A regional police bomb disposal team needs a light tracked robot that approaches a suspect object, shows it to an operator at a safe distance, grips it and carries it away. Most calls are in homes, stations and streets, so the robot must pass doors, climb ordinary stairs and work in rain. Two officers unload it from a van. The team maintains its own equipment with hand tools and a small bench, so it must be able to open, adjust and reassemble every joint.

The team's sensors and tools clamp to MIL-STD-1913 rails, which the robot must offer on top. It is driven by radio or by fibre tether. An emergency stop must end all motion without letting a raised load fall, and the operator must keep the picture.

The maker is a small robotics firm with its own machine shop, sheet-metal work, welding, printing and electronics assembly. It has regular suppliers for castings, mouldings, gears, heat treatment and finishing.

| Need | Target or limit |
|---|---|
| Load at full reach, straight ahead | 5 kg |
| Load at full reach, to either side | 3.5 kg |
| Reach, shoulder to fingertips | at least 1.6 m |
| Gripper | opens to 100 mm, grips with 150 N |
| Speed on level ground | at least 1.2 m/s |
| Stairs | 180 mm rise, 280 mm going |
| Clearance under the hull, on tracks | at least 40 mm |
| Size, arm folded | 1,300 x 750 x 700 mm |
| Mass | 65 kg, divisible without tools |
| Supply | 24 V, 1,300 W |
| Running time, mixed duty | 3 h, batteries changed without tools |
| Weather | rain, wet ground |
| Volume | 50 a year |

## Design

**What the load does to a light robot**

The hard case is 5 kg at the end of a long arm. I plan for 56 kg in all, with about 11 kg of arm beyond the shoulder, centred 1.0 m out. Both are estimates until weighed, so I count on only 44 of the other 45 kg as ballast. The load hangs 1.79 m from the shoulder, so the shoulder needs 9.81 x (11 x 1.0 + 5 x 1.79) = 196 N m.

**1. Tracks for stairs, road wheels for stance**

Stair edges lie 333 mm apart along the slope. Axles 580 apart cannot always span two edges. Flippers that reach 236 further make it 816, which always does.

With tracks alone, the arm out sideways tips the robot about a line 222 mm from the middle. The other 44 kg then balance only 0.8 kg at full reach. Four 210 mm wheels outside the tracks move that line out. Set close beside tracks and flippers, their tyres would have their middles 291 mm out beside the turret, which balances 3.3 kg. Lifting gear is rated at three quarters of what tips it, there only 2.5 kg. All four tyres are therefore centred 330 mm out, on long hubs with a neck between two discs: 0.75 x (44 x 0.33 - 11 x 0.67) / 1.46 = 3.7 kg. With the arm out between ahead and sideways, one front tyre may bear nearly all of the 61 kg of robot and load, or 600 N, 107 mm outside its stub. Two keyseats leave the 20 mm shaft a section modulus of 500 mm³ there, so it bends with 600 x 107 / 500 = 128 MPa at rest. The keyseats' notches, the flippers' torque and bumps add to that, and must be worked out before release. The computer keeps the margin of a quarter at every reach, and takes the wheels as off until the operator confirms that they are on. The wheels come off at one ball-lock pin each for stairs.

The wheels also give speed. At 130 rpm they run at 13.6 x 0.105 = 1.43 m/s, the tracks at 0.95 m/s.

**2. One motor for both flippers**

Straight ahead, arm and load overbalance the front axle by about 45 N m if the other 44 kg are centred between the axles, so the flippers go down as props. One 50 N m gear motor and a 17:32 spur pair turn a 20 mm cross shaft. Two motors would move the flippers separately, but would need a second gear train in the bow. A disc clutch slips at 110 N m: 2 x 8,600 N x 22.75 mm x 0.28. The gears then carry 110 / 0.032 = 3.4 kN, about 1,400 MPa on the flanks. Quenched and tempered 42CrMo4 allows some 850, too little even for the 45 N m of the load ahead: 1,400 x √(45/110) = 900. Gear and pinion are therefore of case-hardened 18CrNiMo7-6, which allows about 1,500 in endless running. Slips are rare, and the load ahead brings only 900.

**3. Worm joints with the motor inside the arm**

A coaxial gear would put the 165 mm shoulder motor across the joint, where the yoke has 70 mm between its cheeks. A worm turns the motor into the tube. Turret, shoulder and elbow share one set: module 2, 40 teeth, 52 mm between centres. The wrist has module 1.25. The lead angle of 4.8 degrees does not lock for certain, so each motor has a spring brake. I take the worms as 50 % efficient.

| Axis | Needed, N m | Rated | Motor and gear give |
|---|---|---|---|
| Turret, 15 degree slope | 196 x sin 15 = 51 | 60 | 6 x 40 x 0.5 = 120 |
| Shoulder | 196 | 205 | 15 x 40 x 0.5 = 300 |
| Elbow | 57 load + 47 arm = 104 | 120 | 8 x 40 x 0.5 = 160 |
| Wrist | 17 + 4 = 21 | 38 | 3 x 40 x 0.5 = 60 |
| Roll, load 0.2 m off axis | 10 | 12 | 15 |
| Flippers | 45 | 80 | 50 x 32/17 = 94 |
| Drive, each side on stairs | 297 N x 0.070 / 2 = 10 | 22 | 30 peak |

The shoulder's wheel flanks carry an estimated 600 of 660 MPa at the rated torque, but 600 x √(260/205) = 676 at the peak of 260 N m. The driver's peak must therefore come down to 240 N m, which brings 649, and the flanks be tested for wear.

**4. Tubes that fold side by side**

The forearm lies 65 mm beside the upper arm, which leaves 20 mm between the tubes. The upper arm is a 50 x 45 tube, then 40 x 36. The thin tube carries about 131 N m where it leaves the thick one: 131,000 / 2,161 = 61 MPa. Tripled at a cable hole, that is 183 MPa, below the 240 MPa yield of 6061-T6. Each arm parts once, at keys and screws, so that its motors slide out.

**5. A screw that keeps hold**

An M8 screw draws a nut, and push links swing two parallelograms, so the pads stay parallel from 0 to 116 mm. Leverage is poorest when shut: 2,200 N at the nut gives 2,200 x 26.8 / (2 x 148) = 199 N. With good grease, thread and thrust washer need about 1 N mm for each newton, so the 2 N m motor may reach only 2,000 N, or 181 N of grip. The thread holds the grip without power.

**6. Rails carry the arm as well**

The accessory rails stand 192 mm apart, and the arm's base clamps to them with four cam levers. With the arm out sideways one foot lifts with about 750 N, or 375 N on each 45 degree flank. Each hook is drawn in with 950 N. Two unequal guide pins lead the base onto a floating plug.

**7. Hull, power and stop**

The tub is milled from 6061, so the four axle bores lie true to each other; the cross shaft runs through two of them. A welded box would have to be bored afterwards.

One 50 A pack gives 1,200 W, too little, so two 300 Wh packs work in parallel. They sit low under the arm's base, because the electronics fill the room behind. The price is that the arm comes off to change them.

The stop opens a contactor: drives and arm lose power and their brakes close, while all cameras and the radio stay on. The arm's cameras and encoders are fed past the contactor, through two pins of the deck socket: 10 W / 24 V = 0.4 A. Only the arm's lamps go dark.

The button on the robot alone would be out of the operator's reach. A fail-safe receiver therefore opens the contactor too. Its coded signal comes by radio or tether, and the computer only passes it on. If the signal ends, the receiver opens within 0.5 s, in which the robot runs 1.43 x 0.5 = 0.7 m at the most. Only the operator can close it again.

**8. Cables inside**

One harness runs from the deck socket through the turret's slip ring, the hollow hubs and the tubes. At shoulder, elbow and wrist it is a flat spiral in a cassette, shut off from the gears. Rubber sleeves line the cable holes in the hubs, and fuses guard the thinner cores.

**Making 50 a year**

- Milled 6061: tub, deck, gear housings, yoke, base box, wrist block, fingers. Most inside corners in the hull suit a 16 mm cutter. The deck's long edges, like those of the side frames, are chamfered by 1 mm, as square ones can cut whoever lifts the robot; all others are deburred.
- Turned: hubs, stubs, covers, and the worms, which are hardened and ground.
- Laser-cut: side frames, flipper plates, palm plates, outer links, hatch.
- Milled acetal: pulleys and skids, which run against rubber.
- Printed PA12: nose, rims, cassettes, cable cover.
- Moulded rubber: tracks, on aramid cord, and their grips.
- Bought: motors, bearings, bronze worm wheels, seals, tyres, packs, cameras, electronics except the supply boards.

**Assembly and service**

1. Fit the drive motors and flipper gearing in the tub, then stubs, hubs, tracks, skids, frames and flippers.
2. Fit electronics, gasket, deck with rails, nose, packs and hatch.
3. Build each gearbox on the bench. In the three large ones, press the bearings home through the open seal seats, then fit the seals.
4. Clamp the feet to the rails, lower the arm's base over its guide pins and screw it to the feet.
5. Add yoke, upper arm, forearm, wrist and gripper, threading the harness, then pin on the wheels.

To change packs, open four levers, lift off the arm (about 19 kg, estimated), undo four thumb screws and lift the packs out.

**Check against the brief**

| Target | Verdict |
|---|---|
| 5 kg ahead | to be tested: 196 of 205 N m, flippers down |
| 3.5 kg to the side | to be tested: 3.7 kg with the wheels on, which the tip test must confirm, as half a kilo more arm leaves only 3.5 |
| Reach 1.6 m | met: 1.82 m |
| Gripper | opening met: 116 mm; grip to be tested: about 180 to 199 N, depending on the screw's friction |
| 1.2 m/s | met on wheels: 1.43; tracks alone give 0.95 |
| Stairs | to be tested: torque suffices; grip and balance are open |
| Clearance 40 mm | met: 46 |
| Size | met: about 1,165 x 740 x 603 of 1,300 x 750 x 700 |
| Mass 65 kg | to be tested: 56 estimated; the arm lifts off, which leaves two officers 56 - 19 = 37 kg to try at the van |
| 24 V, 1,300 W | met: 2,400 W from the packs |
| 3 h | to be tested: 600 Wh allows 200 W on average |
| Tool-free battery change | met, with the arm off |
| Rain | to be tested: the deck screws are sealed by threadlocker only, and wrist and gripper keep out splashes only; if water gets in, the screws need sealing washers, and wrist and gripper shaft seals |
| Rails, tether | rails met: two of 608 mm to MIL-STD-1913; tether to be tested: its socket is wired to the computer |
| Stop | to be tested: the brakes must hold the load; the button on the robot and the receiver on radio and tether both open the contactor, the receiver also within 0.5 s of a lost link; all cameras stay on |
| Joints serviced by the team | to be tested: the hub bearings need a small press; driving sleeves and a puller, which would do its work by hand, aren't in the model yet and must be added |
| 50 a year | not costed |

Weak spots that stay open and that I must still cure:

- Two dowels alone take the torque between rear wheel hub and track hub: 30 / (2 x 0.038) = 395 N each at the motor's peak, or 14 MPa in shear. The brake's torque in a stop must still be added.
- The folding forearm meets the hull at about 287 degrees of the elbow, so software stops it at 280. It must stop it sooner when the upper arm is lowered, a rule that the model doesn't have yet.
- Set screws bear on the wrist tube's 2 mm wall, and need soft tips.
- The outer links have end play, 0.2 mm between the palm plates, which shims must take up.
- The track grip's mould still misses a good shut-off. Where its halves should meet round the loops has to be worked out with the moulder; the model doesn't have it.

This shut-off holds up the release, as do three checks: the bending of the long hubs and the front shaft on bumps, a tip test with the arm sideways, and a trial of the remote stop, at full speed with a load raised, and of the camera feed.

design.py (build123d, millimetres) builds the pieces and their assembly, and ends with product, the parts list, where each made piece names the folder of its shop programs. Its other words: bodies: what moves as one, the first standing still; joins: how the copies of a body hold; joints: a tree, each at 0 in the pose drawn; stops: copies that meet at the end of a range; loops: pins that close a linkage; couples: gears, screws, belts and cables; rolls: how it runs on the floor; cables: drawn only; order: each copy with the way it comes from, and how far; show: about six seconds of the product at work; along: threaded on before the wire is fixed; yearly: how many are made in a year; spec: the ratings, loads, sizes and flows of such a product; drives: what moves each axis; tools: tool points with their payload. Part 1 of 6:

FILE: design.py
"""Tracked bomb disposal robot with front flippers, four road wheels and a five-axis arm with a linkage gripper. It faces -y."""

import math
from contextlib import contextmanager
from functools import cache
from types import SimpleNamespace

from build123d import *


# ---- General
EDGE = 0.4  # chamfer on turned edges
LEAD_IN = 0.5  # chamfer at the mouth of a milled seat
GLUE_GAP = 0.15  # on the diameter of a bonded socket
N7, K5 = 0.01, 0.004  # interference of a bearing in its seat and on its shaft
DOWEL_FIT = 0.02  # a dowel's hole is reamed this much under size where it is pressed, and over size where it slides
PITCH = {3: 0.5, 4: 0.7, 5: 0.8, 6: 1, 8: 1.25}  # ISO 261, coarse
FINE_PITCH = 1  # of the threads for cameras, sockets and switches
CLEARANCE = {3: 3.4, 4: 4.5, 5: 5.5, 6: 6.6, 8: 9}  # ISO 273
COUNTERBORE = {3: 6, 4: 8, 5: 9.5, 6: 11}
CAP_HEAD = {3: 5.5, 4: 7, 5: 8.5, 6: 10, 8: 13}  # ISO 4762
HEX_KEY = {3: 2.5, 4: 3, 5: 4, 6: 5, 8: 6}
SUNK_HEAD = 2.24  # ISO 10642, in diameters

# ---- Running gear; a station is a distance from the middle plane
AXLE_Y, AXLE_Z = 290, 105
TOOTH_PITCH, TOOTH_R, GROOVE_R = 10, 2.3, 2.6
BELT_LAND, BELT_BACK = 0.9, 1.6  # inside and outside the pitch line
BELT_CORD, BELT_CORD_SHORT = (-0.1, 0.3), 2  # the tension layer, from the pitch line, and how far it stays from one edge
PULLEY_TEETH, TIP_TEETH = 44, 18
PULLEY_R, TIP_R = (n * TOOTH_PITCH / math.tau for n in (PULLEY_TEETH, TIP_TEETH))
PULLEY_W, PULLEY_FLANGE, PULLEY_FLANGE_D, TIP_FLANGE_D = 12, 2, 148, 70
PULLEY_BORE, PULLEY_BOLTS_R = 62, 38
PULLEY_DOWEL_IN = 8  # two dowels drive each pulley, and reach this far into it at the least
PULLEY_WINDOWS_R, PULLEY_WINDOW_D, TIP_WINDOWS = 53, 16, ((19, 6, 0, 8), (21, 6, 30, 4.5))
HUB_AT, HUB_FLANGE, HUB_L = 180, 21, 49
TRACK_OUT = HUB_AT + 2 * PULLEY_W + HUB_FLANGE
TRACK_AT, TRACK_W, TRACK_CLEATS, TRACK_CLEAT = (HUB_AT + TRACK_OUT) / 2, 40, 34, (8, 11)
TRACK_RIB, SKID_GROOVE = (8, 7), (9, 5)  # the rib inside a main track runs in the skids' grooves
GRIP_CORD, GRIP_LOOPS_AT, GRIP_W = 4.5, 7, 38
FLIPPER_GAP, FLIPPER_PLATE = 8, 5
FLIPPER_AT = TRACK_OUT + PULLEY_W + FLIPPER_GAP / 2
FLIPPER_OUT = FLIPPER_AT + FLIPPER_GAP / 2 + PULLEY_W
FLIPPER_L = 236.4  # takes a belt of 79 teeth
FLIPPER_W, FLIPPER_CLEATS, FLIPPER_CLEAT = 27, 32, (4, 10)
FLIPPER_TAPER = math.asin((PULLEY_R - TIP_R) / FLIPPER_L)
FLIPPER_INSET = 6  # of the plate's edge from the pitch line
FLIPPER_WINDOW_AT, FLIPPER_WINDOW_D, ROOT_WINDOW_AT, ROOT_WINDOW = 115, 46, 70, (20, 48, 6)
FLIPPER_SLOT = [(152, -15, 5), (194, -8, 5), (194, 8, 5), (152, 15, 5)]
FLIPPER_BOLTS_R, FLIPPER_BOSS_D, FLIPPER_BOSS_L = 19, 52, 13.4
GUIDE_FROM, GUIDE_L, GUIDE_SECTION, GUIDE_INSET = 54, 140, (10, 15, 2), 3.7
GUIDE_HOLES, GUIDE_END_HOLES, GUIDE_HOLES_UP = (16, 52, 88, 124), (5, 135), 9
STUB_SPIGOT_D, STUB_FLANGE_D, STUB_FLANGE, STUB_L, STUB_BORE, STUB_BOLTS_R = 40, 72, 6, 58, 23, 26
HUB_BEARING, HUB_BEARINGS_AT = (35, 55, 10), (181, 209)  # 6907
WHEEL_BEARING, WHEEL_BEARINGS_AT = (20, 37, 9), (251, 270)  # 6904
WHEEL_GROOVE = (39, 1.6)  # DIN 472
TIP_BEARING, TIP_BEARING_AT, TIP_PRESS = (10, 22, 6), 5.5, 0.06  # 6900, its place from the middle of the plate, and its interference in acetal
TIP_ADJUST = 3  # each way, to tension the belt
SHAFT_D, SHAFT_SEAL, SHAFT_BUSH_L, SPACER_D = 20, (20, 32, 7), 20, 25
BUSH_FLANGE, SHAFT_SHIM = (30, 1.5), (20.1, 28, 0.5)  # ISO 3547 and DIN 988; the shims are chosen for 0.1 to 0.3 of end float
FLIPPER_BOSS_AT = FLIPPER_AT - FLIPPER_PLATE / 2 - FLIPPER_BOSS_L
SHAFT_END = WHEEL_BEARINGS_AT[1] + WHEEL_BEARING[2]
REAR_AXLE_FROM, REAR_AXLE_TO, REAR_AXLE_END_D, REAR_KEY_AT, REAR_PIN_AT = 128, 253, 16, 142, 245
FRONT_WHEEL_AT, REAR_WHEEL_AT, WHEEL_SEAT = 290, 290, 5  # inner edge of the tyre; the rim's disc lies WHEEL_SEAT further out
WHEEL_FLANGE_D, WHEEL_BOSS_D, WHEEL_BOSS_L, WHEEL_SPIGOT_D, WHEEL_SPIGOT_L = 90, 44, 21, 25, 50
WHEEL_DISC, FRONT_NECK_D = 10, 54  # a wheel hub has a disc at each end of its neck; the rear neck is as thick as the boss
WHEEL_PIN_D, WHEEL_PIN_HEAD, WHEEL_PIN_AT = 8, 11, 42
TYRE_W, TYRE_SHOULDER_R, TYRE_CROWN_R = 80, 94, 101
RIM_BORE, RIM_D, RIM_DISC, RIM_VENTS, RIM_VENTS_AT = 136, 142, 6, 24, 66
KNOB_ROWS, KNOB, KNOB_PITCH = 28, (10, 9, 4), 10.5
FRAME_AT, FRAME_T, FRAME_HALF, FRAME_H, FRAME_SPACER_D = 214, 6, 205, 61, 20
FRAME_POSTS = [(-190, 10), (0, -18), (0, 14), (190, 10)]  # along the robot, above the axles
FRAME_WINDOWS = [[(36, -44, 3), (124, -44, 3), (36, 24, 3)], [(58, 36, 3), (128, -22, 3), (172, 8, 3), (172, 36, 3)], [(152, -44, 3), (190, -44, 3), (190, -10, 3)],
                 [(-24, -44, 4), (-24, 14, 4), (-170, 14, 4), (-170, -44, 4)], [(-24, 28, 3), (-24, 44, 3), (-150, 44, 3), (-150, 28, 3)]]
SKID_L, SKID_W, SKID_H, SKID_HOLES, SKID_HOLES_IN = 410, 20, 20, (-197, 0, 197), 16
SKID_EAR, SKID_LIFT = (16, 23), 14
SKID_AT = PULLEY_R - GUIDE_INSET - SKID_H / 2
SKID_SCREWS_AT = SKID_AT - SKID_HOLES_IN

# ---- Hull
HULL_HALF, HULL_FRONT, HULL_REAR, HULL_BOTTOM, HULL_FLOOR, HULL_RIM = 165, -337, 335, 64, 69, 134
EAR_FROM, EAR_INNER, EAR_WALL, END_WALL = 210, 105, 12, 10
WAIST_ROOM, WAIST_HALF, WAIST_RIM, RIM_UNDER = 104, 110, 120, 120
BOW_Y, BOW_WALL, BOW_CHEEK, BOW_UNDER, BOW_STEP, BOW_FLOOR = -306, 4, (83, -318), 88, -258, 92
EAR_CHIN, EAR_STEP = (18, 20), (-317, 83)
POCKET_R = 8.5  # corners that a 16 mm cutter leaves
BOW_PAD_X, BOW_PAD_Y, BOW_PAD_UNDER = 22, (-282, -208), 76  # carries the flipper motor
ISLAND_D, ISLAND_TOP, BATTERY_STOP_D = 16, 81, 12
GASKET_SHEET = 1.2  # squeezed to GASKET
GASKET, DECK_TOP, SPINE_TOP, SPINE_HALF, SPINE_FRONT, SPINE_REAR = 1, 168, 174, 108, -296, 312
DECK_UNDER = HULL_RIM + GASKET
DECK_SHELF, DECK_BOSS_UNDER, DECK_DUCT_Z, DECK_ROOM, DECK_VAULT, DECK_LIP = 162, 146, 154, 162, 170, 140
DECK_SCREWS = [(s * x, y) for s in (1, -1) for x, y in [*((113, -144 + 89 * k) for k in range(5)), (159, -240), (159, 240)]]
DECK_END_SCREWS = [(s * x, y) for s in (1, -1) for x, y in ((148, HULL_FRONT + END_WALL / 2), (60, HULL_REAR - END_WALL / 2))]
DECK_END_SEAT, DECK_TAIL, REAR_SLOPE_FROM, REAR_SLOPE = 137, 145, 280, 22.5
EAR_SCREWS, EAR_SCREWS_UP = (122, 132), 30  # accessory threads on the front chamfers
ANTENNA_AT, TETHER_AT, TETHER_BOLTS, TETHER_HOLE = (145, 138), (-147, -76), 26, 12
ARM_SOCKET_AT, ARM_SOCKET_SLOT, ARM_SOCKET_FLANGE, ARM_SOCKET_SCREWS = (21, 52), (42, 14, 4.5), (62, 18, 3), 26
GUIDE_PINS, GUIDE_PIN_H, GUIDE_PIN_PLAY = {"Small guide pin": (-20, 8), "Large guide pin": (62, 10)}, 42, 0.5  # place beside the socket, and diameter
RAIL_AT, RAIL_H, RAIL_W, RAIL_NECK, RAIL_SLOT, RAIL_PITCH = 96, 10, 21.2, 15.6, (5.25, 3), 10  # MIL-STD-1913
RAIL_TOP = SPINE_TOP + RAIL_H
RAIL_SCREWS = range(-285, 301, 65)
RAIL_SLOTS = range(-270, 291, RAIL_PITCH)
NOSE_FRONT, NOSE_HALF, NOSE_BOTTOM, NOSE_WALL, NOSE_TAIL, NOSE_TAIL_HALF = -332, 104.5, 97, 2.5, -205, 85
NOSE_BROW, NOSE_CORNER_Z, NOSE_FACET_X = (28, 172), 131, 88
PANEL_Y, PANEL_T, PANEL_SCREWS = -329, 3, (92, 119)
PANEL_OUTLINE = [(-100, 101, 1), (100, 101, 1), (100, 128, 1), (27, 167, 2), (-27, 167, 2), (-100, 128, 1)]
WINDOW_Z, CAMERA_WINDOW_D, INNER_LAMP, OUTER_LAMP = 137, 32, (33, 137, 22), (68, 127, 26)
BEZEL, BEZEL_SCREWS = (94, 40, 1.5), (40, 27)
STOP_AT, SWITCH_AT, REAR_CAMERA_AT, CHARGE_AT, GLAND_AT = (0, 88), (-13, 123), (13, 123), (-70, 158), (-49, 124)
STOP_GUARD = (48, 44, 32, 1.5)  # outside, bore, height and floor
HATCH_Y, HATCH_OPENING, HATCH_RIM, HATCH_T, HATCH_SCREWS_AT = -64, (150, 160), (10, 12), 4, 62  # over the batteries, under the arm's base
BATTERY, BATTERY_AT, BATTERY_PLAY, BATTERY_PAD = (72, 138, 98), (36.2, -72), 0.3, (130, 20, 12)
FUSE_BLOCK, FUSE_BLOCK_Y = (44, 22, 18), 34
TRAY, TRAY_Y, TRAY_SCREWS = (184, 200, 3), 150, (150, 176)
MODULES = {"Computer": ((-46, -54), (72, 52, 22)), "Radio": ((46, -54), (72, 52, 18)), "Motor controller": ((0, 66), (110, 54, 25)),
           "Contactor": ((22, 4), (30, 40, 36)), "Stop receiver": ((64, 4), (30, 40, 20))}  # place on the tray and size
BOARD, BOARD_HOLES, BOARD_AT, BOARD_STANDOFF = (84, 60, 1.6), (76, 52), (-46, 4), 6
BOARD_PLUGS = {"switch": (-35, -15), "supply": (-35, 0), "Contactor": (-35, 15), "lamp switch": (11, 19.5),
               "Computer": (35, -18), "Radio": (35, -9), "cameras": (35, 0), "encoders": (35, 9), "lamps": (35, 18)}  # JST VH, XH, XA and PH, one kind for each rail and pin-out

# ---- Flipper drive
SPUR_MODULE, SPUR_TEETH, PINION_TEETH, SPUR_W, SPUR_AT = 2, 32, 17, 18, 120
SPUR_CENTRES, PINION_RISE = SPUR_MODULE * (SPUR_TEETH + PINION_TEETH) / 2, math.radians(22.5)
PINION_Y, PINION_Z = -AXLE_Y + SPUR_CENTRES * math.cos(PINION_RISE), AXLE_Z + SPUR_CENTRES * math.sin(PINION_RISE)
CLUTCH_AT, CLUTCH_FLANGE, CLUTCH_D, CLUTCH_BORE, CLUTCH_L, CLUTCH_LINING, CLUTCH_PLATE = 111.5, 7, 56, 35, 40.5, 1.5, 3
CLUTCH_SPRING, CLUTCH_SPRING_T = 3.4, 3  # as fitted; it is 4 high when free
CLUTCH_KEY_AT, FLIPPER_ENCODER_AT, FLIPPER_ENCODER_D = 128, -140, 36
CLUTCH_SLOT_W, CLUTCH_SLOT_R, CLUTCH_SLOT_L = 8, 13.5, 12.5
FLIPPER_GEARHEAD, FLIPPER_MOTOR, FLIPPER_MOTOR_AT = (63.5, 70), (58, 68), 103  # width and length of each, and the station of the gearhead's face
FLIPPER_MOTOR_BOLTS, FLIPPER_MOTOR_SEAT = [(x, z) for x in (-25.4, 25.4) for z in (-13, -63)], 5
PINION_BORE = 16

# ---- Arm
TURRET_Y, TURRET_Z, SHOULDER_Z = -127, 222, 392
UPPER_ARM, UPPER_ARM_RISE = 620, 13
FOREARM, FOREARM_X, FOREARM_DROP = 818, -65, 12
WRIST_DOWN = 45
BASE_HALF, BASE_SEAM, BOX_L, BOX_WALL, BOX_END, BOX_ROOF, BOX_CHAMFER, BOX_FLOOR = 79, 72, 125, 6, 8, 4, 5, 3
BOX_BOLTS = [(x, z) for x in (2, 36) for z in (-13, 13)]  # across and above the worm's plane
BOX_DOWELS = (-20, 44)
BOX_ROOF_THREADS = [(x, y) for x in (-68, 0, 68) for y in (BOX_END / 2, BOX_L - BOX_END / 2)]  # for accessories
BOX_FLOOR_SCREWS = [(s * x, y) for s in (1, -1) for x, y in ((24, BOX_END / 2), (50, BOX_L - BOX_END / 2))]
BOX_BOARD_AT, BOX_CABLE_SLOT, BOX_CABLE_Y = (28, 62), (13, 14, 2), 19
CAPSULE, CAPSULE_AT, CAPSULE_ROTOR = (25, 48), -24, (10, 8)  # the slip ring in the turret's hub
TURRET_DUCT_UNDER, TURRET_DUCT_WALL, TURRET_DUCT_SCREWS = -41, 1.5, (48, 3, 30)
SIDE_COVER, SIDE_COVER_Y, SIDE_COVER_Z, SIDE_COVER_SCREWS = (146, 22, 1.5), 91, -6, (-64, 64)
FEET_Y, FOOT_L, FOOT_SCREW, FOOT_CROSS_Z = (-180, 80), 44, 10, 3.5
LEG_OUT, LEG_W, LEG_SPLAY, LEG_TOE, LEG_FORK, TURRET_BULGE_D = 110, 28, (14, 26), -8, 13, 110
JAW_T, JAW_HOOK, JAW_RELIEF, JAW_HOLE, LEVER = 7, 2.4, 0.5, 5.1, (36, 12, 14)
YOKE_R, YOKE_BASE_R, YOKE_HALF, YOKE_INSIDE, YOKE_TOP_R, YOKE_FLOOR, YOKE_FLARE, YOKE_FILLET = 58, 43, 51, 42, 31, 12, (4, 30), 20
YOKE_WINDOW, YOKE_COVER_SCREWS = [(-20, 24, 7), (20, 24, 7), (16, 100, 14), (-16, 100, 14)], [(-19, 104), (19, 104)]
FORK_PLAY, CABLE_COVER_T = 0.06, 11
UPPER_TUBE, UPPER_TUBE_END = (50, 45), 415
FLUTES, FLUTE, FLUTES_SHORT = 8, (12, 1), (52, 32)  # ball and depth; from the tube's ends
THIN_TUBE = (40, 36)
SLEEVE_L, SLEEVE_SEAT, SLEEVE_PLAY, SLEEVE_END, SLEEVE_SCREWS = 80, 45.5, 0.08, (36, 12), (90, 180)  # its thick end takes two screws, at these angles from above
TUBE_KEY, KEY_PLAY, SLEEVE_KEY_AT, SPIGOT_KEY_AT = (4, 4, 12, 1.8), 0.02, 10, 12  # DIN 6885 in a shallow seat, from the end of the slotted tube
CLAMP_L, CLAMP_SCREW_AT, UPPER_CLAMP_AF, FORE_CLAMP_AF, UPPER_CLAMP_AT, FORE_CLAMP_AT = 32, 25, 56, 48, 396, 587
UPPER_EYE, FORE_EYE, UPPER_EYE_TURN, EYE_D, EYE_THREAD = 38, 33, 20, 24, 16
COLLAR_AT, COLLAR_L, COLLAR_D, COLLAR_LUG, COLLAR_SLIT, COLLAR_SCREWS, COLLAR_SCREWS_OUT = 528, 56, 54, (22, 42), 1.5, (14, 42), 34
FORE_SPIGOT = (60, 34, 30)  # into the forearm tube, into the wrist tube, bore
FERRULE = (47, 42, 28)  # round the root of the forearm tube
ELBOW_RING_D, WRIST_RING_D, RING_LOBES, RING_SCALLOP = 118, 108, 12, (11, 5)
ELBOW_RING = (32, 41)
SADDLE_R, SADDLE_INNER_R, SADDLE_DISC_R, SADDLE_DISC, SADDLE_W, SADDLE_FLAT, SADDLE_SPIGOT = 39, 23, 44, 6, 52, 37, 50
SADDLE_HORNS, SADDLE_BOLTS = 23.5, [(-31, 15.5), (-22, -22), (0, -31), (24, -26), (30, 15.5)]
SADDLE_DOWELS = [(-31, -3), (30, -3)]
MAST_AT, MAST_PLATE, MAST_BOLTS, MAST_KNOB, MAST_DRUM = (-73, 101), 8, (67.5, 112.5, 157.5, 202.5), (44, 22), (46, 16)
WRIST_RING, WRIST_FLANGE, WRIST_FLANGE_D, WRIST_FLANGE_BOLTS_R = (24, 34), (23, 28), 54, 21
WRIST_CAP_D, WRIST_CAP_T, WRIST_CAP_BORE, WRIST_CAP_BOLTS_R, WRIST_TRIM_D, WRIST_TRIM_T = 57, 6, 32, 24, 66, 2
BLOCK_X, BLOCK_T, BLOCK_HALF = (FOREARM_X + WRIST_RING[1], 38), (-36, 55), 35  # across, and along the tool from the pitch axis
BLOCK_BOLTS, BLOCK_FLUTES, BLOCK_WEB = [(n, t) for n in (-29.5, 29.5) for t in (-20, 32)], (-10, 42), (17, 21)
ROLL_BEARINGS_AT, SLIP_RING, SLIP_RING_AT = (40, 52), (18, 39, 11), 25
ROLL_COLLAR_D, ROLL_COLLAR_T, ROLL_COLLAR_BOLTS_R = 76, 9, 31
ROLL_FLARE, ROLL_TUBE, ROLL_DUCT_R = (52, 65, 80), (40, 34), 11.3
CAMERA_UP, CAMERA_D, CAMERA_FROM, CAMERA_L, HOOD_D, HOOD_L, HOOD_LAMPS = 93, 68, -22, 54, 61, 22, 21
BAND_T, BAND_D, BAND_FOOT, CRADLE_AT, CRADLE_T, CRADLE_W = 10, 74, 26, 14, 13, 44
BAND_BOLTS, BAND_CROSS, CRADLE_BOLTS = (8, 6), 15, 16

# ---- Gripper: across, and along the tool from the pitch axis
PALM_FROM, PALM_L, PALM_HALF, PALM_SPIGOT, PALM_INSIDE, PALM_PLATE = 146, 16, 35, 16, 17.1, 4
PALM_SCREWS, TONGUE_SCREWS, TONGUE_FROM, TONGUE_L, TONGUE_HALF = (27, 154), (12, 224), 216, 16, 18.5
PALM_REAR_SCREWS = (43, 25)
INNER_PIVOT, OUTER_PIVOT, LINK_L, LINK_OPEN = (31, 172), (53, 164.5), 148, 8
INNER_LINK_W, OUTER_LINK_W, LINK_HALF, OUTER_LINK_T = 18, 15, 17, 5
FORK_HALF = LINK_HALF - OUTER_LINK_T
PUSH_PIN_AT, PUSH_L, PUSH_W, PUSH_T = 52, 42, 10, 4
NUT_PINS, NUT_BACK, NUT_FRONT, NUT_HALF, SCREW_LEAD = 11, 7, 10, 7.8, 1.25
SCREW_BUSH, THRUST_WASHER = (5, 7, 4, 10), (5.3, 10, 1)
OUTER_LINK_SLOTS, OUTER_LINK_HOLE = ((14, 66), (84, 137)), 74
PIN_D, PIN_PLAY, PIN_SEAT = 6, 0.04, (6.04, 3.5)  # a pin is pressed in by the seat under its head
FINGER_FACE, FINGER_BAR, FINGER_TIP, FINGER_WEB, FINGER_PAD = -24, 10, 65, 8, 2  # from the inner link's pin
FINGER_HOLES = (14, 36)
PALM_OUTLINE = [(30, 146, 5), (64, 160, 8), (58, 175, 6), (21, 184, 24), (20, 232, 5)]


def worm_set(module, pitch_d, **sizes):
    """Sizes of a one-start, 40-tooth worm gearbox. Its axis is z, the cover lies toward +z, the motor toward +y."""
    return SimpleNamespace(module=module, pitch_d=pitch_d, teeth=40, centres=(40 * module + pitch_d) / 2, lead=math.pi * module, **sizes)


# Insides of the gearboxes. Hardened worms run in grease on throated wheels of CuAl10Fe5Ni5, at 2 to 5 turns a minute of the wheel.
# At the shoulder's rated torque the flanks bear 600 MPa of the 660 allowed (DIN 3996), and the roots 78 MPa of 128 in shear; the wrist's bear 540 and 57.
LARGE = worm_set(2, 24, radius=49.5, corner=49, half=25, room_r=44, room=(-20, 20), wheel_w=20, wheel_r=43, hub=(55, 32), hub_half=35, collar_r=30, bearing=(55, 72, 9), bearings_at=(-31, 22), key=(10, 8, 20, 5),
                 thread_half=15, worm_bearing=(15, 32, 9), worm_bearing_at=25, plug=(36, 9), floor=53, skirt=(20, 14), relief=7, shaft=(8, 3), cover_bolts=(46.8, 8, 22.5),
                 cassette_z=12, cable_z=16.5, duct_d=7, encoder_d=72, head_turn=0)
SMALL = worm_set(1.25, 15, radius=34, corner=20, half=18, room_r=28, room=(-11, 14), wheel_w=12, wheel_r=26.9, hub=(30, 20), hub_half=22, collar_r=17, bearing=(30, 42, 7), bearings_at=(-18, 14), key=(5, 5, 12, 3),
                 thread_half=10, worm_bearing=(10, 26, 8), worm_bearing_at=19.5, plug=(28, 5), floor=37, skirt=(16, 7), relief=0, shaft=(5, 2), cover_bolts=(31, 6, 0),
                 cassette_z=8, cable_z=11, duct_d=4.5, encoder_d=40, head_turn=88)
HUB_SEAL, HUB_BOLTS_R, BOSS_D, COVER_FLANGE, COVER_D, TURRET_RING_D, TURRET_RING_CHAMFER = (55, 63, 3), 22.5, 78, 6, 100, 106, 3
ENCODER_HEAD, CASSETTE_WALL, CASSETTE_PLAY, CASSETTE_LAP = (7.4, 12, 4.5), 1, 0.3, 2
MOUNT_GAP, MOUNT_T, MOUNT_PLAY, SKIRT_PLAY, MOUNT_NOTCH, MOTOR_PILOT, MOTOR_SHAFT_L, MOTOR_KEY = 5, 12, 0.5, 0.04, 9, 16, 24, (6, 18)
MOTOR_BOLTS_R, DRIVER = {48: 16, 38: 14, 32: 13, 28: 11}, (0.7, 24)  # the driver on a motor's rear: its share of the diameter, and its length
DUCT_D, LEAD_DUCT_D, CAMERA_DUCT_D, GROMMET_D, GROMMET_L, BACKLASH, PLUG_PITCH = 5, 3, 4.2, 9, 8, 0.15, 1.5
# side: of the worm; bore and socket: for the tube; flats: across the socket; duct: its radii from the worm's axis at the socket's floor and in the gear room
TURRET = SimpleNamespace(name="Turret", gear=LARGE, side=-1, bore=UPPER_TUBE[1], inside=UPPER_TUBE[1], socket=(2 * (BASE_HALF - LARGE.centres), BASE_SEAM), motor=(38, 110), duct=(19, 23.5))
SHOULDER = SimpleNamespace(name="Shoulder", gear=LARGE, side=1, bore=UPPER_TUBE[0] + GLUE_GAP, inside=UPPER_TUBE[1], socket=(60, 92), flats=56, motor=(38, 165), duct=(19, 23.5))
ELBOW = SimpleNamespace(name="Elbow", gear=LARGE, side=1, bore=THIN_TUBE[0] + GLUE_GAP, inside=THIN_TUBE[1], socket=(52, 92), flats=48, motor=(32, 145), duct=(16.5, 23.5))
WRIST = SimpleNamespace(name="Wrist", gear=SMALL, side=-1, bore=THIN_TUBE[0] + GLUE_GAP, inside=THIN_TUBE[1], socket=(48, 93), flats=44, motor=(28, 110), duct=(16, 17))
WRIST_SET_SCREWS, WRIST_SET_SCREWS_AT = (120, 240), 84
ROLL_MOTOR, ROLL_SHAFT, JAW_MOTOR, DRIVE_MOTOR = (48, 62), (10, 4), (28, 58), (60, 124)

X, Y, Z = Vector(1, 0, 0), Vector(0, 1, 0), Vector(0, 0, 1)
SIDES = {"left": 1, "right": -1}
CUT = Mode.SUBTRACT


# ---- Sketch and feature helpers
class Outline(BaseSketchObject):
    """A closed outline through corners (x, y), or (x, y, radius) where the corner is rounded."""

    def __init__(self, corners, mode=Mode.ADD):
        spots, runs = [Vector(c[0], c[1]) for c in corners], []
        for k, corner in enumerate(corners):
            p = spots[k]
            a, b = (spots[k - 1] - p).normalized(), (spots[(k + 1) % len(spots)] - p).normalized()
            half, r = math.radians(a.get_angle(b)) / 2, corner[2] if len(corner) > 2 else 0
            runs.append([p + a * (r / math.tan(half)), p + (a + b).normalized() * (r / math.sin(half) - r), p + b * (r / math.tan(half))] if r else [p])
        edges = []
        for run, after in zip(runs, runs[1:] + runs[:1]):
            edges += [Edge.make_three_point_arc(*run)] if len(run) == 3 else []
            edges += [Edge.make_line(run[-1], after[0])] if (run[-1] - after[0]).length > 1e-6 else []
        face = Face(Wire(edges))
        super().__init__(face if face.normal_at().Z > 0 else -face, 0, None, mode)


def both_sides(half):
    """The corners of an outline that is symmetric about x = 0, from those with x > 0."""
    return [*half, *((-c[0], *c[1:]) for c in reversed(half))]


def polar(r, degrees):
    return r * math.cos(math.radians(degrees)), r * math.sin(math.radians(degrees))


def ring(r, count, start=0):
    return [polar(r, start + 360 * k / count) for k in range(count)]


def grid(w, h):
    return [(x * w / 2, y * h / 2) for x in (-1, 1) for y in (-1, 1)]


def eased(profile):
    """A turned profile (radius, z) with its outer square corners chamfered."""
    way = math.copysign(1, sum(a[0] * b[1] - a[1] * b[0] for a, b in zip(profile, profile[1:] + profile[:1])))
    out = []
    for before, p, after in zip(profile[-1:] + profile[:-1], profile, profile[1:] + profile[:1]):
        a, b = Vector(*before[:2]) - Vector(*p[:2]), Vector(*after[:2]) - Vector(*p[:2])
        c = p[2] if len(p) > 2 else min(EDGE, a.length / 3, b.length / 3)
        sharp = p[0] > 0 and c > 0.15 and way * a.cross(b).Z < 0 and abs(a.get_angle(b) - 90) < 1
        out += [(p[0] + c * v.X / v.length, p[1] + c * v.Y / v.length) for v in (a, b)] if sharp else [p[:2]]
    return out


def turned(profile, mode=Mode.ADD):
    """Revolves a profile about z."""
    with BuildSketch(Plane.XZ) as section:
        Outline(eased(profile))
    revolve(section.sketch, axis=Axis.Z, mode=mode)


def round_piece(profile):
    with BuildPart() as piece:
        turned(profile)
    return piece.part


def tube(bore, outside, length, z=0):
    return [(bore / 2, z), (outside / 2, z), (outside / 2, z + length), (bore / 2, z + length)]


def top(z):
    return Plane.XY.offset(z)


def under(z):
    """The face at z that looks down; x keeps its way, y is turned round."""
    return Plane((0, 0, z), X, -Z)


def face(origin, normal):
    return Plane(origin, z_dir=normal)


def drill(plane, spots, d, depth, sink=0.0):
    """Holes into the face that the plane lies on, countersunk to the diameter sink."""
    with Locations(plane), Locations(*spots):
        Cylinder(d / 2, depth, align=(Align.CENTER, Align.CENTER, Align.MAX), mode=CUT)
        if sink:
            Cone(d / 2, sink / 2, (sink - d) / 2, align=(Align.CENTER, Align.CENTER, Align.MAX), mode=CUT)


def bore(plane, d, depth, at=(0, 0)):
    """A seat with a lead-in."""
    drill(plane, [at], d, depth, d + 2 * LEAD_IN)


def threaded(plane, spots, m, depth, pitch=None):
    """Tapped holes, drawn at the thread's outside diameter; coarse, unless a pitch is given."""
    drill(plane, spots, m, depth)


def counterbored(plane, spots, m, depth, seat):
    drill(plane, spots, COUNTERBORE[m], seat)
    drill(plane, spots, CLEARANCE[m], depth)


def countersunk(plane, spots, m, depth):
    drill(plane, spots, CLEARANCE[m], depth, SUNK_HEAD * m + 0.2)


def keyseat(d, z, key, way=1):
    """A pocket for a square-ended DIN 6885 key (width, height, length, depth) on the +x or -x side of a shaft."""
    with BuildSketch(Plane((way * (d / 2 - key[3]), 0, z), Z, X * way)) as slot:
        SlotCenterToCenter(key[2], key[0])
    extrude(slot.sketch, key[1], mode=CUT)


def keyway(d, key, z0, z1, count=1):
    """Keyways in a bore, the first on its +x side."""
    with Locations((0, 0, z0)), PolarLocations(0, count):
        Box(keyway_top(d, key), key[0], z1 - z0, align=(Align.MIN, Align.CENTER, Align.MIN), mode=CUT)


def keyway_top(d, key):
    return d / 2 + key[1] - key[3] + 0.3


def key_slot(shaft, z0, z1, reach):
    """An open slot through one wall of a hollow shaft end at z1, for a motor's key."""
    with BuildSketch(Plane((0, 0, z1), Z, X)) as slot:
        SlotOverall(2 * abs(z1 - z0), shaft[1] + 0.1)
    extrude(slot.sketch, reach, mode=CUT)


def tube_slot(d, end, length, sides=(1,)):
    """Open slots for TUBE_KEY in the wall at a tube's end."""
    for side in sides:
        with BuildSketch(Plane((0, 0, end), Z, X * side)) as slot:
            SlotOverall(2 * length, TUBE_KEY[0] + KEY_PLAY)
        extrude(slot.sketch, d / 2, mode=CUT)


def gear_outline(module, teeth):
    """Involute teeth of 20 degrees, one of them on +x."""
    pitch, pressure = module * teeth / 2, math.radians(20)
    base, root, tip = pitch * math.cos(pressure), pitch - 1.25 * module, pitch + module
    involute = lambda r: math.tan(a := math.acos(min(base / r, 1))) - a
    half = lambda r: math.degrees(math.pi / 2 / teeth - BACKLASH / 2 / pitch + involute(pitch) - involute(r))
    low = max(base, root + 0.3 * module)
    flank = [low, (low + tip) / 2, tip]
    foot = half(low) + math.degrees(0.1 * module / root)
    edges = []
    for k in range(teeth):
        a, step = 360 * k / teeth, 360 / teeth
        edges += [Edge.make_line(polar(root, a - foot), polar(low, a - half(low))), Edge.make_three_point_arc(*(polar(r, a - half(r)) for r in flank)),
                  Edge.make_line(polar(tip, a - half(tip)), polar(tip, a + half(tip))), Edge.make_three_point_arc(*(polar(r, a + half(r)) for r in flank[::-1])),
                  Edge.make_line(polar(low, a + half(low)), polar(root, a + foot)), Edge.make_line(polar(root, a + foot), polar(root, a + step - foot))]
    return Face(Wire(edges))


# ---- Hull
def hull_plan(waist, r, inset=0.0):
    """The hull from above: a waist between four ears, and a bow that is set back for the nose."""
    out, front, ear = HULL_HALF - inset, HULL_FRONT + inset, EAR_FROM + inset
    return both_sides([(BOW_CHEEK[0] + inset, BOW_Y + inset, r - 2), (BOW_CHEEK[0] + inset, BOW_CHEEK[1] + inset, 2), (EAR_INNER + inset, BOW_CHEEK[1] + inset, r - 2), (EAR_INNER + inset, front, 2), (out, front, 8),
                       (out, -ear, 4), (waist - inset, -ear, r), (waist - inset, ear, r), (out, ear, 4), (out, HULL_REAR - inset, 8)])


def hull_room(front=HULL_FRONT + END_WALL, rear=HULL_REAR - END_WALL, bow=BOW_Y + BOW_WALL):
    out, ear = HULL_HALF - EAR_WALL, EAR_FROM + 8
    return both_sides([(WAIST_HALF + 1, bow, 1), (WAIST_HALF + 1, front, POCKET_R), (out, front, POCKET_R), (out, -ear, POCKET_R), (WAIST_ROOM, -ear, 2), (WAIST_ROOM, ear, 2), (out, ear, POCKET_R), (out, rear, POCKET_R)])


def hull_side(s, station, y=0, z=AXLE_Z):
    """The plane at a station on side s, facing outward, with x upward."""
    return Plane((s * station, y, z), Z, X * s)


TRAY_POSTS = [(x, TRAY_Y + y) for x, y in grid(*TRAY_SCREWS)]
FUSE_POSTS = [(s * (FUSE_BLOCK[0] / 2 + 4), FUSE_BLOCK_Y) for s in (1, -1)]
BATTERY_ROOM = [side / 2 + BATTERY_PLAY + BATTERY_STOP_D / 2 for side in BATTERY[:2]]
BATTERY_STOPS = [(s * (BATTERY_AT[0] + x), BATTERY_AT[1] + way * y) for s in (1, -1) for way in (1, -1) for x, y in ((BATTERY_ROOM[0], 40), (0, BATTERY_ROOM[1]))]
FLIPPER_MOTOR_SCREWS = [(FLIPPER_MOTOR_AT + z, PINION_Y + x) for x, z in FLIPPER_MOTOR_BOLTS]
STUB_BOLTS = ring(STUB_BOLTS_R, 4, 45)


def make_hull_tub():
    ledge, pad_x, (pad_front, pad_rear), ear = BOW_STEP + 5, BOW_PAD_X, BOW_PAD_Y, EAR_FROM + 8
    with BuildPart() as tub:
        with BuildSketch(top(HULL_BOTTOM)):
            Outline(hull_plan(WAIST_RIM, POCKET_R))
        extrude(amount=HULL_RIM - HULL_BOTTOM)
        with BuildSketch(top(HULL_BOTTOM)):  # thin walls under the rim, between the pads for the side frames
            for s in (1, -1):
                for way in (1, -1):
                    Outline([(s * WAIST_HALF, way * 13, POCKET_R), (s * (WAIST_RIM + 9), way * 13), (s * (WAIST_RIM + 9), way * 177), (s * WAIST_HALF, way * 177, POCKET_R)])
        extrude(amount=RIM_UNDER - HULL_BOTTOM, mode=CUT)
        with BuildSketch(top(HULL_BOTTOM)):  # ground clearance under the bow
            Outline(both_sides([(EAR_INNER, HULL_FRONT), (EAR_INNER, BOW_STEP, POCKET_R)]))
        extrude(amount=BOW_PAD_UNDER - HULL_BOTTOM, mode=CUT)
        with BuildSketch(top(BOW_PAD_UNDER)):
            Outline([(-EAR_INNER, HULL_FRONT), (EAR_INNER, HULL_FRONT), (EAR_INNER, pad_front, POCKET_R), (pad_x, pad_front, 4), (pad_x, BOW_STEP, POCKET_R), (-EAR_INNER, BOW_STEP, POCKET_R)])
        extrude(amount=BOW_UNDER - BOW_PAD_UNDER, mode=CUT)
        with BuildSketch(Plane.YZ):  # chin of the front ears
            Outline([(HULL_FRONT, HULL_BOTTOM), (HULL_FRONT + EAR_CHIN[0], HULL_BOTTOM), (HULL_FRONT, HULL_BOTTOM + EAR_CHIN[1])])
        extrude(amount=HULL_HALF, both=True, mode=CUT)
        with BuildSketch(top(BOW_FLOOR)):
            Outline(hull_room())
        extrude(amount=HULL_RIM - BOW_FLOOR, mode=CUT)
        for z, front in ((EAR_STEP[1], HULL_FRONT + END_WALL), (HULL_FLOOR, EAR_STEP[0])):
            with BuildSketch(top(z)):  # the left half of the bow stays high, as a pad for the flipper motor
                Outline([(pad_x, ledge, POCKET_R), (pad_x, pad_rear, 2), (WAIST_ROOM, pad_rear, POCKET_R), *hull_room(front, bow=ledge)[5:]])
                Outline([(WAIST_HALF + 1, front, POCKET_R), (HULL_HALF - EAR_WALL, front, POCKET_R), (HULL_HALF - EAR_WALL, -ear, POCKET_R), (WAIST_HALF + 1, -ear, POCKET_R)])
            extrude(amount=BOW_FLOOR - z, mode=CUT)
        with BuildSketch(top(HULL_FLOOR)):
            with Locations(*TRAY_POSTS, *FUSE_POSTS):
                Circle(ISLAND_D / 2)
            with Locations(*BATTERY_STOPS):
                Circle(BATTERY_STOP_D / 2)
        extrude(amount=ISLAND_TOP - HULL_FLOOR)
        threaded(top(ISLAND_TOP), TRAY_POSTS, 4, 12)
        threaded(top(ISLAND_TOP), FUSE_POSTS, 3, 10)
        threaded(top(BOW_FLOOR), FLIPPER_MOTOR_SCREWS, 5, 13)
        threaded(top(HULL_RIM), DECK_SCREWS + DECK_END_SCREWS, 4, HULL_RIM - RIM_UNDER)
        for s in (1, -1):
            for y in (-AXLE_Y, AXLE_Y):
                bore(hull_side(s, HULL_HALF, y), STUB_SPIGOT_D, EAR_WALL)
            threaded(hull_side(s, HULL_HALF, -AXLE_Y), STUB_BOLTS, 5, EAR_WALL)
            drill(hull_side(s, HULL_HALF, AXLE_Y), STUB_BOLTS, CLEARANCE[5], EAR_WALL)
            drill(hull_side(s, WAIST_RIM), [(z, -s * y) for y, z in FRAME_POSTS], CLEARANCE[6], WAIST_RIM - WAIST_ROOM)
            threaded(face((s * PANEL_SCREWS[0], BOW_CHEEK[1], PANEL_SCREWS[1]), -Y), [(0, 0)], 4, 12)
        threaded(face((GLAND_AT[0], BOW_Y, GLAND_AT[1]), -Y), [(0, 0)], 12, BOW_WALL, 1.5)  # for the gland of the nose's lead
        for (x, z), d, pitch in ((STOP_AT, 22, 1.5), (SWITCH_AT, EYE_THREAD, FINE_PITCH), (REAR_CAMERA_AT, EYE_THREAD, FINE_PITCH)):
            threaded(face((x, HULL_REAR, z), Y), [(0, 0)], d, END_WALL, pitch)
    return tub.part


def make_deck_gasket():
    with BuildPart() as gasket:
        with BuildSketch():
            Outline(hull_plan(WAIST_RIM, POCKET_R, 0.3))
            Outline(hull_room(), mode=CUT)
            with Locations(*DECK_SCREWS, *DECK_END_SCREWS):
                Circle(CLEARANCE[4] / 2, mode=CUT)
        extrude(amount=GASKET_SHEET)
    return gasket.part


HATCH = [side + 2 * rim for side, rim in zip(HATCH_OPENING, HATCH_RIM)]
HATCH_SCREWS = [(x, HATCH_Y + y) for x, y in grid(2 * HATCH_SCREWS_AT, HATCH[1] - HATCH_RIM[1])]
HATCH_TOP = SPINE_TOP + GASKET + HATCH_T


def make_hatch():
    with BuildPart() as hatch:
        with BuildSketch():
            with Locations((0, HATCH_Y)):
                RectangleRounded(*HATCH, 6)
        extrude(amount=HATCH_T)
        drill(top(HATCH_T), HATCH_SCREWS, CLEARANCE[4], HATCH_T)
    return hatch.part


def make_hatch_gasket():
    with BuildPart() as gasket:
        with BuildSketch():
            with Locations((0, HATCH_Y)):
                RectangleRounded(*HATCH, 6)
                RectangleRounded(*HATCH_OPENING, POCKET_R, mode=CUT)
            with Locations(*HATCH_SCREWS):
                Circle(CLEARANCE[4] / 2, mode=CUT)
        extrude(amount=GASKET_SHEET)
    return gasket.part


DECK_BOSSES = [ANTENNA_AT, (-ANTENNA_AT[0], ANTENNA_AT[1]), TETHER_AT]
SHELVES = [(s, a, b) for s in (1, -1) for ends in [[-EAR_FROM, *(y + d for x, y in sorted(DECK_BOSSES, key=lambda p: p[1]) if x * s > 0 for d in (-19, 19)), EAR_FROM]]
           for a, b in zip(ends[::2], ends[1::2])]  # side, and from where to where between the bosses
SOCKET_SCREWS = ring(ARM_SOCKET_SCREWS, 2)
EAR_FACE = Plane(Vector(0, HULL_FRONT, DECK_UNDER + 2) + Vector(0, 1, 1).normalized() * EAR_SCREWS_UP, X, (0, -1, 1))


def make_deck():
    height, plan = DECK_TOP - DECK_UNDER, hull_plan(WAIST_RIM, POCKET_R)
    with BuildPart() as deck:
        with BuildSketch(top(DECK_UNDER)):
            Outline(plan[:5] + plan[9:11] + plan[15:])
        extrude(amount=height)
        with BuildSketch(top(DECK_TOP)):
            Outline(both_sides([(SPINE_HALF, SPINE_FRONT, 2), (SPINE_HALF, SPINE_REAR)]))
        extrude(amount=SPINE_TOP - DECK_TOP)
        with BuildSketch(Plane.YZ):
            Outline([(HULL_FRONT, DECK_UNDER + 2), (HULL_FRONT + height - 2, DECK_TOP), (HULL_FRONT, DECK_TOP)])
            Outline([(SPINE_REAR, DECK_TAIL), (HULL_REAR, DECK_TAIL), (HULL_REAR, DECK_TOP), (SPINE_REAR, DECK_TOP)])
        extrude(amount=HULL_HALF, both=True, mode=CUT)
        for x in (-HULL_HALF, SPINE_HALF):
            with BuildSketch(Plane.YZ.offset(x)):
                Outline([(REAR_SLOPE_FROM, DECK_TOP), (SPINE_REAR, DECK_TOP - (SPINE_REAR - REAR_SLOPE_FROM) * math.tan(math.radians(REAR_SLOPE))), (SPINE_REAR, DECK_TOP)])
            extrude(amount=HULL_HALF - SPINE_HALF, mode=CUT)
        with BuildSketch(top(DECK_LIP)):  # room for the nose
            Outline(both_sides([(EAR_INNER, HULL_FRONT), (EAR_INNER, SPINE_FRONT, 4.5)]))
        extrude(amount=SPINE_TOP - DECK_LIP, mode=CUT)
        with BuildSketch(top(DECK_UNDER)):  # the shelves beside the waist
            for s in (1, -1):
                Outline([(s * WAIST_RIM, -EAR_FROM, POCKET_R), (s * HULL_HALF, -EAR_FROM), (s * HULL_HALF, EAR_FROM), (s * WAIST_RIM, EAR_FROM, POCKET_R)])
        extrude(amount=DECK_BOSS_UNDER - DECK_UNDER, mode=CUT)
        with BuildSketch(top(DECK_BOSS_UNDER)):
            for s, a, b in SHELVES:
                Outline([(s * WAIST_RIM, a, POCKET_R), (s * HULL_HALF, a), (s * HULL_HALF, b), (s * WAIST_RIM, b, POCKET_R)])
        extrude(amount=DECK_SHELF - DECK_BOSS_UNDER, mode=CUT)
        for s, a, b, z, way in [*((*shelf, DECK_SHELF, 1) for shelf in SHELVES), *((s, HULL_FRONT, HULL_REAR, DECK_TOP, -1) for s in (1, -1))]:
            with BuildSketch(Plane.XZ.offset(-b)):  # chamfers where hands hold the deck
                Outline([(s * (HULL_HALF - 1), z), (s * HULL_HALF, z), (s * HULL_HALF, z + way)])
            extrude(amount=b - a, mode=CUT)
        with BuildSketch(top(DECK_UNDER)):  # the inside, in three steps under the chamfers
            Outline(hull_room(-310, SPINE_REAR - 4, SPINE_FRONT + 5))
        extrude(amount=12, mode=CUT)
        with BuildSketch(top(DECK_UNDER)):
            Outline(hull_room(SPINE_FRONT + 5, REAR_SLOPE_FROM)[2:-2])
        extrude(amount=DECK_ROOM - DECK_UNDER, mode=CUT)
        with BuildSketch(top(DECK_UNDER)):
            for front, rear in ((SPINE_FRONT + 5, HATCH_Y - HATCH[1] / 2), (ARM_SOCKET_AT[1] + ARM_SOCKET_SLOT[1], SPINE_REAR - 4)):
                Outline(both_sides([(RAIL_AT - 8, front, POCKET_R), (RAIL_AT - 8, rear, POCKET_R)]))
        extrude(amount=DECK_VAULT - DECK_UNDER, mode=CUT)
        with BuildSketch(top(DECK_ROOM)):
            with Locations((0, HATCH_Y)):
                RectangleRounded(*HATCH_OPENING, POCKET_R)
            with Locations(ARM_SOCKET_AT):
                RectangleRounded(*ARM_SOCKET_SLOT)
        extrude(amount=SPINE_TOP - DECK_ROOM, mode=CUT)
        drill(top(DECK_TOP), DECK_SCREWS, CLEARANCE[4], height)
        counterbored(top(DECK_TOP), DECK_END_SCREWS, 4, height, DECK_TOP - DECK_END_SEAT)
        threaded(top(SPINE_TOP), [(s * RAIL_AT, y) for s in (1, -1) for y in RAIL_SCREWS] + HATCH_SCREWS, 4, 9)
        threaded(face((CHARGE_AT[0], SPINE_REAR, CHARGE_AT[1]), Y), [(0, 0)], EYE_THREAD, 4, FINE_PITCH)
        threaded(top(SPINE_TOP), [(ARM_SOCKET_AT[0] + x, ARM_SOCKET_AT[1] + y) for x, y in SOCKET_SCREWS], 3, 8)
        threaded(top(SPINE_TOP), [(x, ARM_SOCKET_AT[1]) for x, _ in GUIDE_PINS.values()], 6, SPINE_TOP - DECK_ROOM)
        threaded(top(DECK_TOP), DECK_BOSSES[:2], 12, 18, FINE_PITCH)
        drill(top(DECK_TOP), [TETHER_AT], TETHER_HOLE, 18)
        threaded(top(DECK_TOP), [(TETHER_AT[0] + x, TETHER_AT[1] + y) for x, y in grid(TETHER_BOLTS, TETHER_BOLTS)], 3, 9)
        threaded(EAR_FACE, [(s * x, 0) for s in (1, -1) for x in EAR_SCREWS], 4, 8)
        for x, y in DECK_BOSSES:  # cable ways, plugged from outside
            side = hull_side(math.copysign(1, x), HULL_HALF, y, DECK_DUCT_Z)
            threaded(side, [(0, 0)], 8, 10)
            drill(side, [(0, 0)], 6.8, HULL_HALF - WAIST_ROOM)
    return deck.part


RAIL_FLANK = (RAIL_W - RAIL_NECK) / 2
RAIL_SECTION = both_sides([(RAIL_NECK / 2, 0), (RAIL_NECK / 2, RAIL_H - 2 * RAIL_FLANK - 0.5), (RAIL_W / 2, RAIL_H - RAIL_FLANK - 0.5), (RAIL_W / 2, RAIL_H - RAIL_FLANK), (RAIL_NECK / 2, RAIL_H)])


def make_rail():
    with BuildPart() as rail:
        with BuildSketch(Plane.XZ.offset(-SPINE_REAR)):
            Outline(RAIL_SECTION)
        extrude(amount=SPINE_REAR - SPINE_FRONT)
        with Locations(*((0, y, RAIL_H) for y in RAIL_SLOTS)):
            Box(RAIL_W + 2, RAIL_SLOT[0], 2 * RAIL_SLOT[1], mode=CUT)
        counterbored(top(RAIL_H), [(0, y) for y in RAIL_SCREWS], 4, RAIL_H, 4)
    return rail.part


NOSE_TOP = SPINE_TOP + NOSE_WALL
WINDOWS = [(0, WINDOW_Z, CAMERA_WINDOW_D), *((s * x, z, d) for x, z, d in (INNER_LAMP, OUTER_LAMP) for s in (1, -1))]

def nose_body(inset):
    brow = Vector(NOSE_BROW[0], NOSE_FRONT, NOSE_BROW[1])
    facet = (Vector(NOSE_HALF, NOSE_FRONT, NOSE_CORNER_Z) - brow).cross(Vector(NOSE_FACET_X, SPINE_FRONT, NOSE_TOP) - brow).normalized()
    front = PANEL_Y + PANEL_T + inset if inset else NOSE_FRONT
    with BuildPart() as body:
        with BuildSketch(Plane.YZ):
            Outline([(front, NOSE_BOTTOM + inset), (SPINE_FRONT - 0.3, NOSE_BOTTOM + inset), (SPINE_FRONT - 0.3, NOSE_TOP - inset), (front, NOSE_BROW[1] - inset)])
        extrude(amount=NOSE_HALF, both=True)
        for s in (1, -1):
            split(bisect_by=face((s * brow.X, brow.Y, brow.Z), (s * facet.X, facet.Y, facet.Z)).offset(-inset), keep=Keep.BOTTOM)
    return body.part


def make_nose_cover():
    with BuildPart() as nose:
        add(nose_body(0))
        add(nose_body(NOSE_WALL), mode=CUT)
        with BuildSketch(top(NOSE_BOTTOM)):  # it stops short of the bow and of the deck's lip
            Outline(both_sides([(BOW_CHEEK[0] - 0.4, BOW_Y - 0.4), (BOW_CHEEK[0] - 0.4, BOW_CHEEK[1] - 0.4), (NOSE_HALF - 7, BOW_CHEEK[1] - 0.4), (NOSE_HALF, BOW_CHEEK[1] - 7), (NOSE_HALF, SPINE_FRONT)]))
            with Locations((0, BOW_Y)):
                Rectangle(2 * BOW_CHEEK[0], 14)
        extrude(amount=DECK_LIP + 0.4 - NOSE_BOTTOM, mode=CUT)
        with BuildSketch(top(DECK_LIP)):
            for s in (1, -1):
                Outline([(s * (NOSE_HALF - 5), SPINE_FRONT), (s * NOSE_HALF, SPINE_FRONT), (s * NOSE_HALF, SPINE_FRONT - 5)])
        extrude(amount=NOSE_TOP - DECK_LIP, mode=CUT)
        with BuildSketch(top(SPINE_TOP)):  # the tail lies on the deck between the rails
            with Locations((0, NOSE_TAIL - 140)):
                Circle(140)
            Outline(both_sides([(NOSE_TAIL_HALF, SPINE_FRONT - 1), (NOSE_TAIL_HALF, NOSE_TAIL)]), mode=Mode.INTERSECT)
        extrude(amount=NOSE_WALL - 0.1)
        with BuildSketch(Plane.XZ.offset(-BOW_CHEEK[1])):
            with Locations(*((s * PANEL_SCREWS[0], PANEL_SCREWS[1]) for s in (1, -1))):
                Circle(5)
        extrude(amount=BOW_CHEEK[1] - PANEL_Y - PANEL_T)
        with BuildSketch(Plane.XZ.offset(-NOSE_FRONT)):  # recess for the panel
            Outline(PANEL_OUTLINE)
            offset(amount=0.4)
        extrude(amount=NOSE_FRONT - PANEL_Y - PANEL_T, mode=CUT)
        front = Plane.XZ.offset(-PANEL_Y - PANEL_T)
        with BuildSketch(front):
            with Locations((0, WINDOW_Z)):
                SlotOverall(BEZEL[0] + 4, BEZEL[1])
            with Locations(*((s * OUTER_LAMP[0], OUTER_LAMP[1]) for s in (1, -1))):
                Circle(OUTER_LAMP[2] / 2 + 0.6)
        extrude(amount=-NOSE_WALL, mode=CUT)
        drill(front, [(s * PANEL_SCREWS[0], PANEL_SCREWS[1]) for s in (1, -1)], 4.8, 10)
    return nose.part


def make_window_panel():
    with BuildPart() as panel:
        with BuildSketch():
            Outline(PANEL_OUTLINE)
            for x, z, d in WINDOWS:
                with Locations((x, z)):
                    Circle((d + 0.3) / 2, mode=CUT)
        extrude(amount=PANEL_T)
        drill(top(PANEL_T), [(s * PANEL_SCREWS[0], PANEL_SCREWS[1]) for s in (1, -1)], CLEARANCE[4], PANEL_T)
        threaded(top(PANEL_T), [(x, WINDOW_Z + z) for x, z in grid(*BEZEL_SCREWS)], 3, PANEL_T)
    return panel.part


def make_camera_bezel():
    with BuildPart() as bezel:
        with BuildSketch():
            SlotOverall(*BEZEL[:2])
            for x, _, d in WINDOWS[:3]:
                with Locations((x, 0)):
                    Circle((d + 0.6) / 2, mode=CUT)
        extrude(amount=BEZEL[2])
        drill(top(BEZEL[2]), grid(*BEZEL_SCREWS), CLEARANCE[3], BEZEL[2])
    return bezel.part


def module_screws(size):
    return [(0, way * (size[1] / 2 + 4)) for way in (1, -1)] if size[0] < size[1] else [(way * (size[0] / 2 + 4), 0) for way in (1, -1)]


def make_tray():
    with BuildPart() as tray:
        with BuildSketch():
            RectangleRounded(*TRAY[:2], 8)
        extrude(amount=TRAY[2])
        drill(top(TRAY[2]), grid(*TRAY_SCREWS), CLEARANCE[4], TRAY[2])
        threaded(top(TRAY[2]), [(at[0] + x, at[1] + y) for at, size in MODULES.values() for x, y in module_screws(size)], 3, TRAY[2])
        threaded(top(TRAY[2]), [(BOARD_AT[0] + x, BOARD_AT[1] + y) for x, y in grid(*BOARD_HOLES)], 3, TRAY[2])
    return tray.part


def make_supply_board():
    with BuildPart() as board:
        with BuildSketch():
            Rectangle(*BOARD[:2])
        extrude(amount=BOARD[2])
        drill(top(BOARD[2]), grid(*BOARD_HOLES), 3.2, BOARD[2])
    return board.part


# ---- Running gear
STUB_R, HUB_SEAT_R, WHEEL_SEAT_R = (HUB_BEARING[0] + K5) / 2, (HUB_BEARING[1] - N7) / 2, (WHEEL_BEARING[1] - N7) / 2
STUB_CLIP_AT = HUB_BEARINGS_AT[1] + HUB_BEARING[2] - HULL_HALF
STUB_PROFILE = [(SHAFT_SEAL[1] / 2, -8), (STUB_SPIGOT_D / 2 - 0.02, -8), (STUB_SPIGOT_D / 2 - 0.02, 0), (STUB_FLANGE_D / 2, 0), (STUB_FLANGE_D / 2, STUB_FLANGE), (20.5, STUB_FLANGE),
                (20.5, HUB_BEARINGS_AT[0] - HULL_HALF), (STUB_R, HUB_BEARINGS_AT[0] - HULL_HALF), (STUB_R, STUB_CLIP_AT, 0), (16.5, STUB_CLIP_AT), (16.5, STUB_CLIP_AT + 1.6),
                (STUB_R, STUB_CLIP_AT + 1.6, 0), (STUB_R, STUB_L), (STUB_BORE / 2, STUB_L), (STUB_BORE / 2, SHAFT_SEAL[2] - 8), (SHAFT_SEAL[1] / 2, SHAFT_SEAL[2] - 8)]


def make_stub():
    with BuildPart() as stub:
        turned(STUB_PROFILE)
        drill(top(STUB_FLANGE), STUB_BOLTS, CLEARANCE[5], STUB_FLANGE)
    return stub.part


PULLEY_BOLTS, PULLEY_DOWELS, PILOT_R = ring(PULLEY_BOLTS_R, 4, 45), ring(PULLEY_BOLTS_R, 2, 90), PULLEY_BORE / 2 - 0.03
DOWEL_HOLE, DOWEL_SEAT = 6 - DOWEL_FIT, 6 + DOWEL_FIT
HUB_SHOULDERS = (HUB_BEARINGS_AT[0] + HUB_BEARING[2] - HUB_AT, HUB_BEARINGS_AT[1] - HUB_AT)
TRACK_HUB_PROFILE = [(HUB_SEAT_R, 0), (PILOT_R, 0), (PILOT_R, PULLEY_W), (WHEEL_FLANGE_D / 2, PULLEY_W), (WHEEL_FLANGE_D / 2, PULLEY_W + HUB_FLANGE), (PILOT_R, PULLEY_W + HUB_FLANGE), (PILOT_R, HUB_L),
                     (HUB_SEAT_R, HUB_L), (HUB_SEAT_R, HUB_SHOULDERS[1]), (25.5, HUB_SHOULDERS[1]), (25.5, HUB_SHOULDERS[0]), (HUB_SEAT_R, HUB_SHOULDERS[0])]


def make_track_hub():
    with BuildPart() as hub:
        turned(TRACK_HUB_PROFILE)
        threaded(top(PULLEY_W + HUB_FLANGE), PULLEY_BOLTS, 4, HUB_FLANGE)
        drill(top(PULLEY_W + HUB_FLANGE), PULLEY_DOWELS, DOWEL_HOLE, HUB_FLANGE)
    return hub.part


def toothed(pitch_r, teeth, flange_d):
    """Half a pulley: a flange on z = 0 and round-bottomed grooves above it."""
    with BuildSketch() as flange:
        Circle(flange_d / 2)
    extrude(flange.sketch, PULLEY_FLANGE)
    with BuildSketch(top(PULLEY_FLANGE)) as rim:
        Circle(pitch_r - BELT_LAND)
        with PolarLocations(pitch_r - BELT_LAND - 0.2, teeth):
            Circle(GROOVE_R, mode=CUT)
    extrude(rim.sketch, PULLEY_W - PULLEY_FLANGE)


def make_track_pulley():
    with BuildPart() as pulley:
        toothed(PULLEY_R, PULLEY_TEETH, PULLEY_FLANGE_D)
        bore(top(PULLEY_W), PULLEY_BORE, PULLEY_W)
        drill(top(PULLEY_W), ring(PULLEY_WINDOWS_R, 12), PULLEY_WINDOW_D, PULLEY_W)
        counterbored(top(PULLEY_W), PULLEY_BOLTS, 4, PULLEY_W, 4.5)
        drill(top(PULLEY_W), PULLEY_DOWELS, DOWEL_SEAT, PULLEY_W)
    return pulley.part


TIP_SEAT_L = PULLEY_W + FLIPPER_GAP / 2 - TIP_BEARING_AT
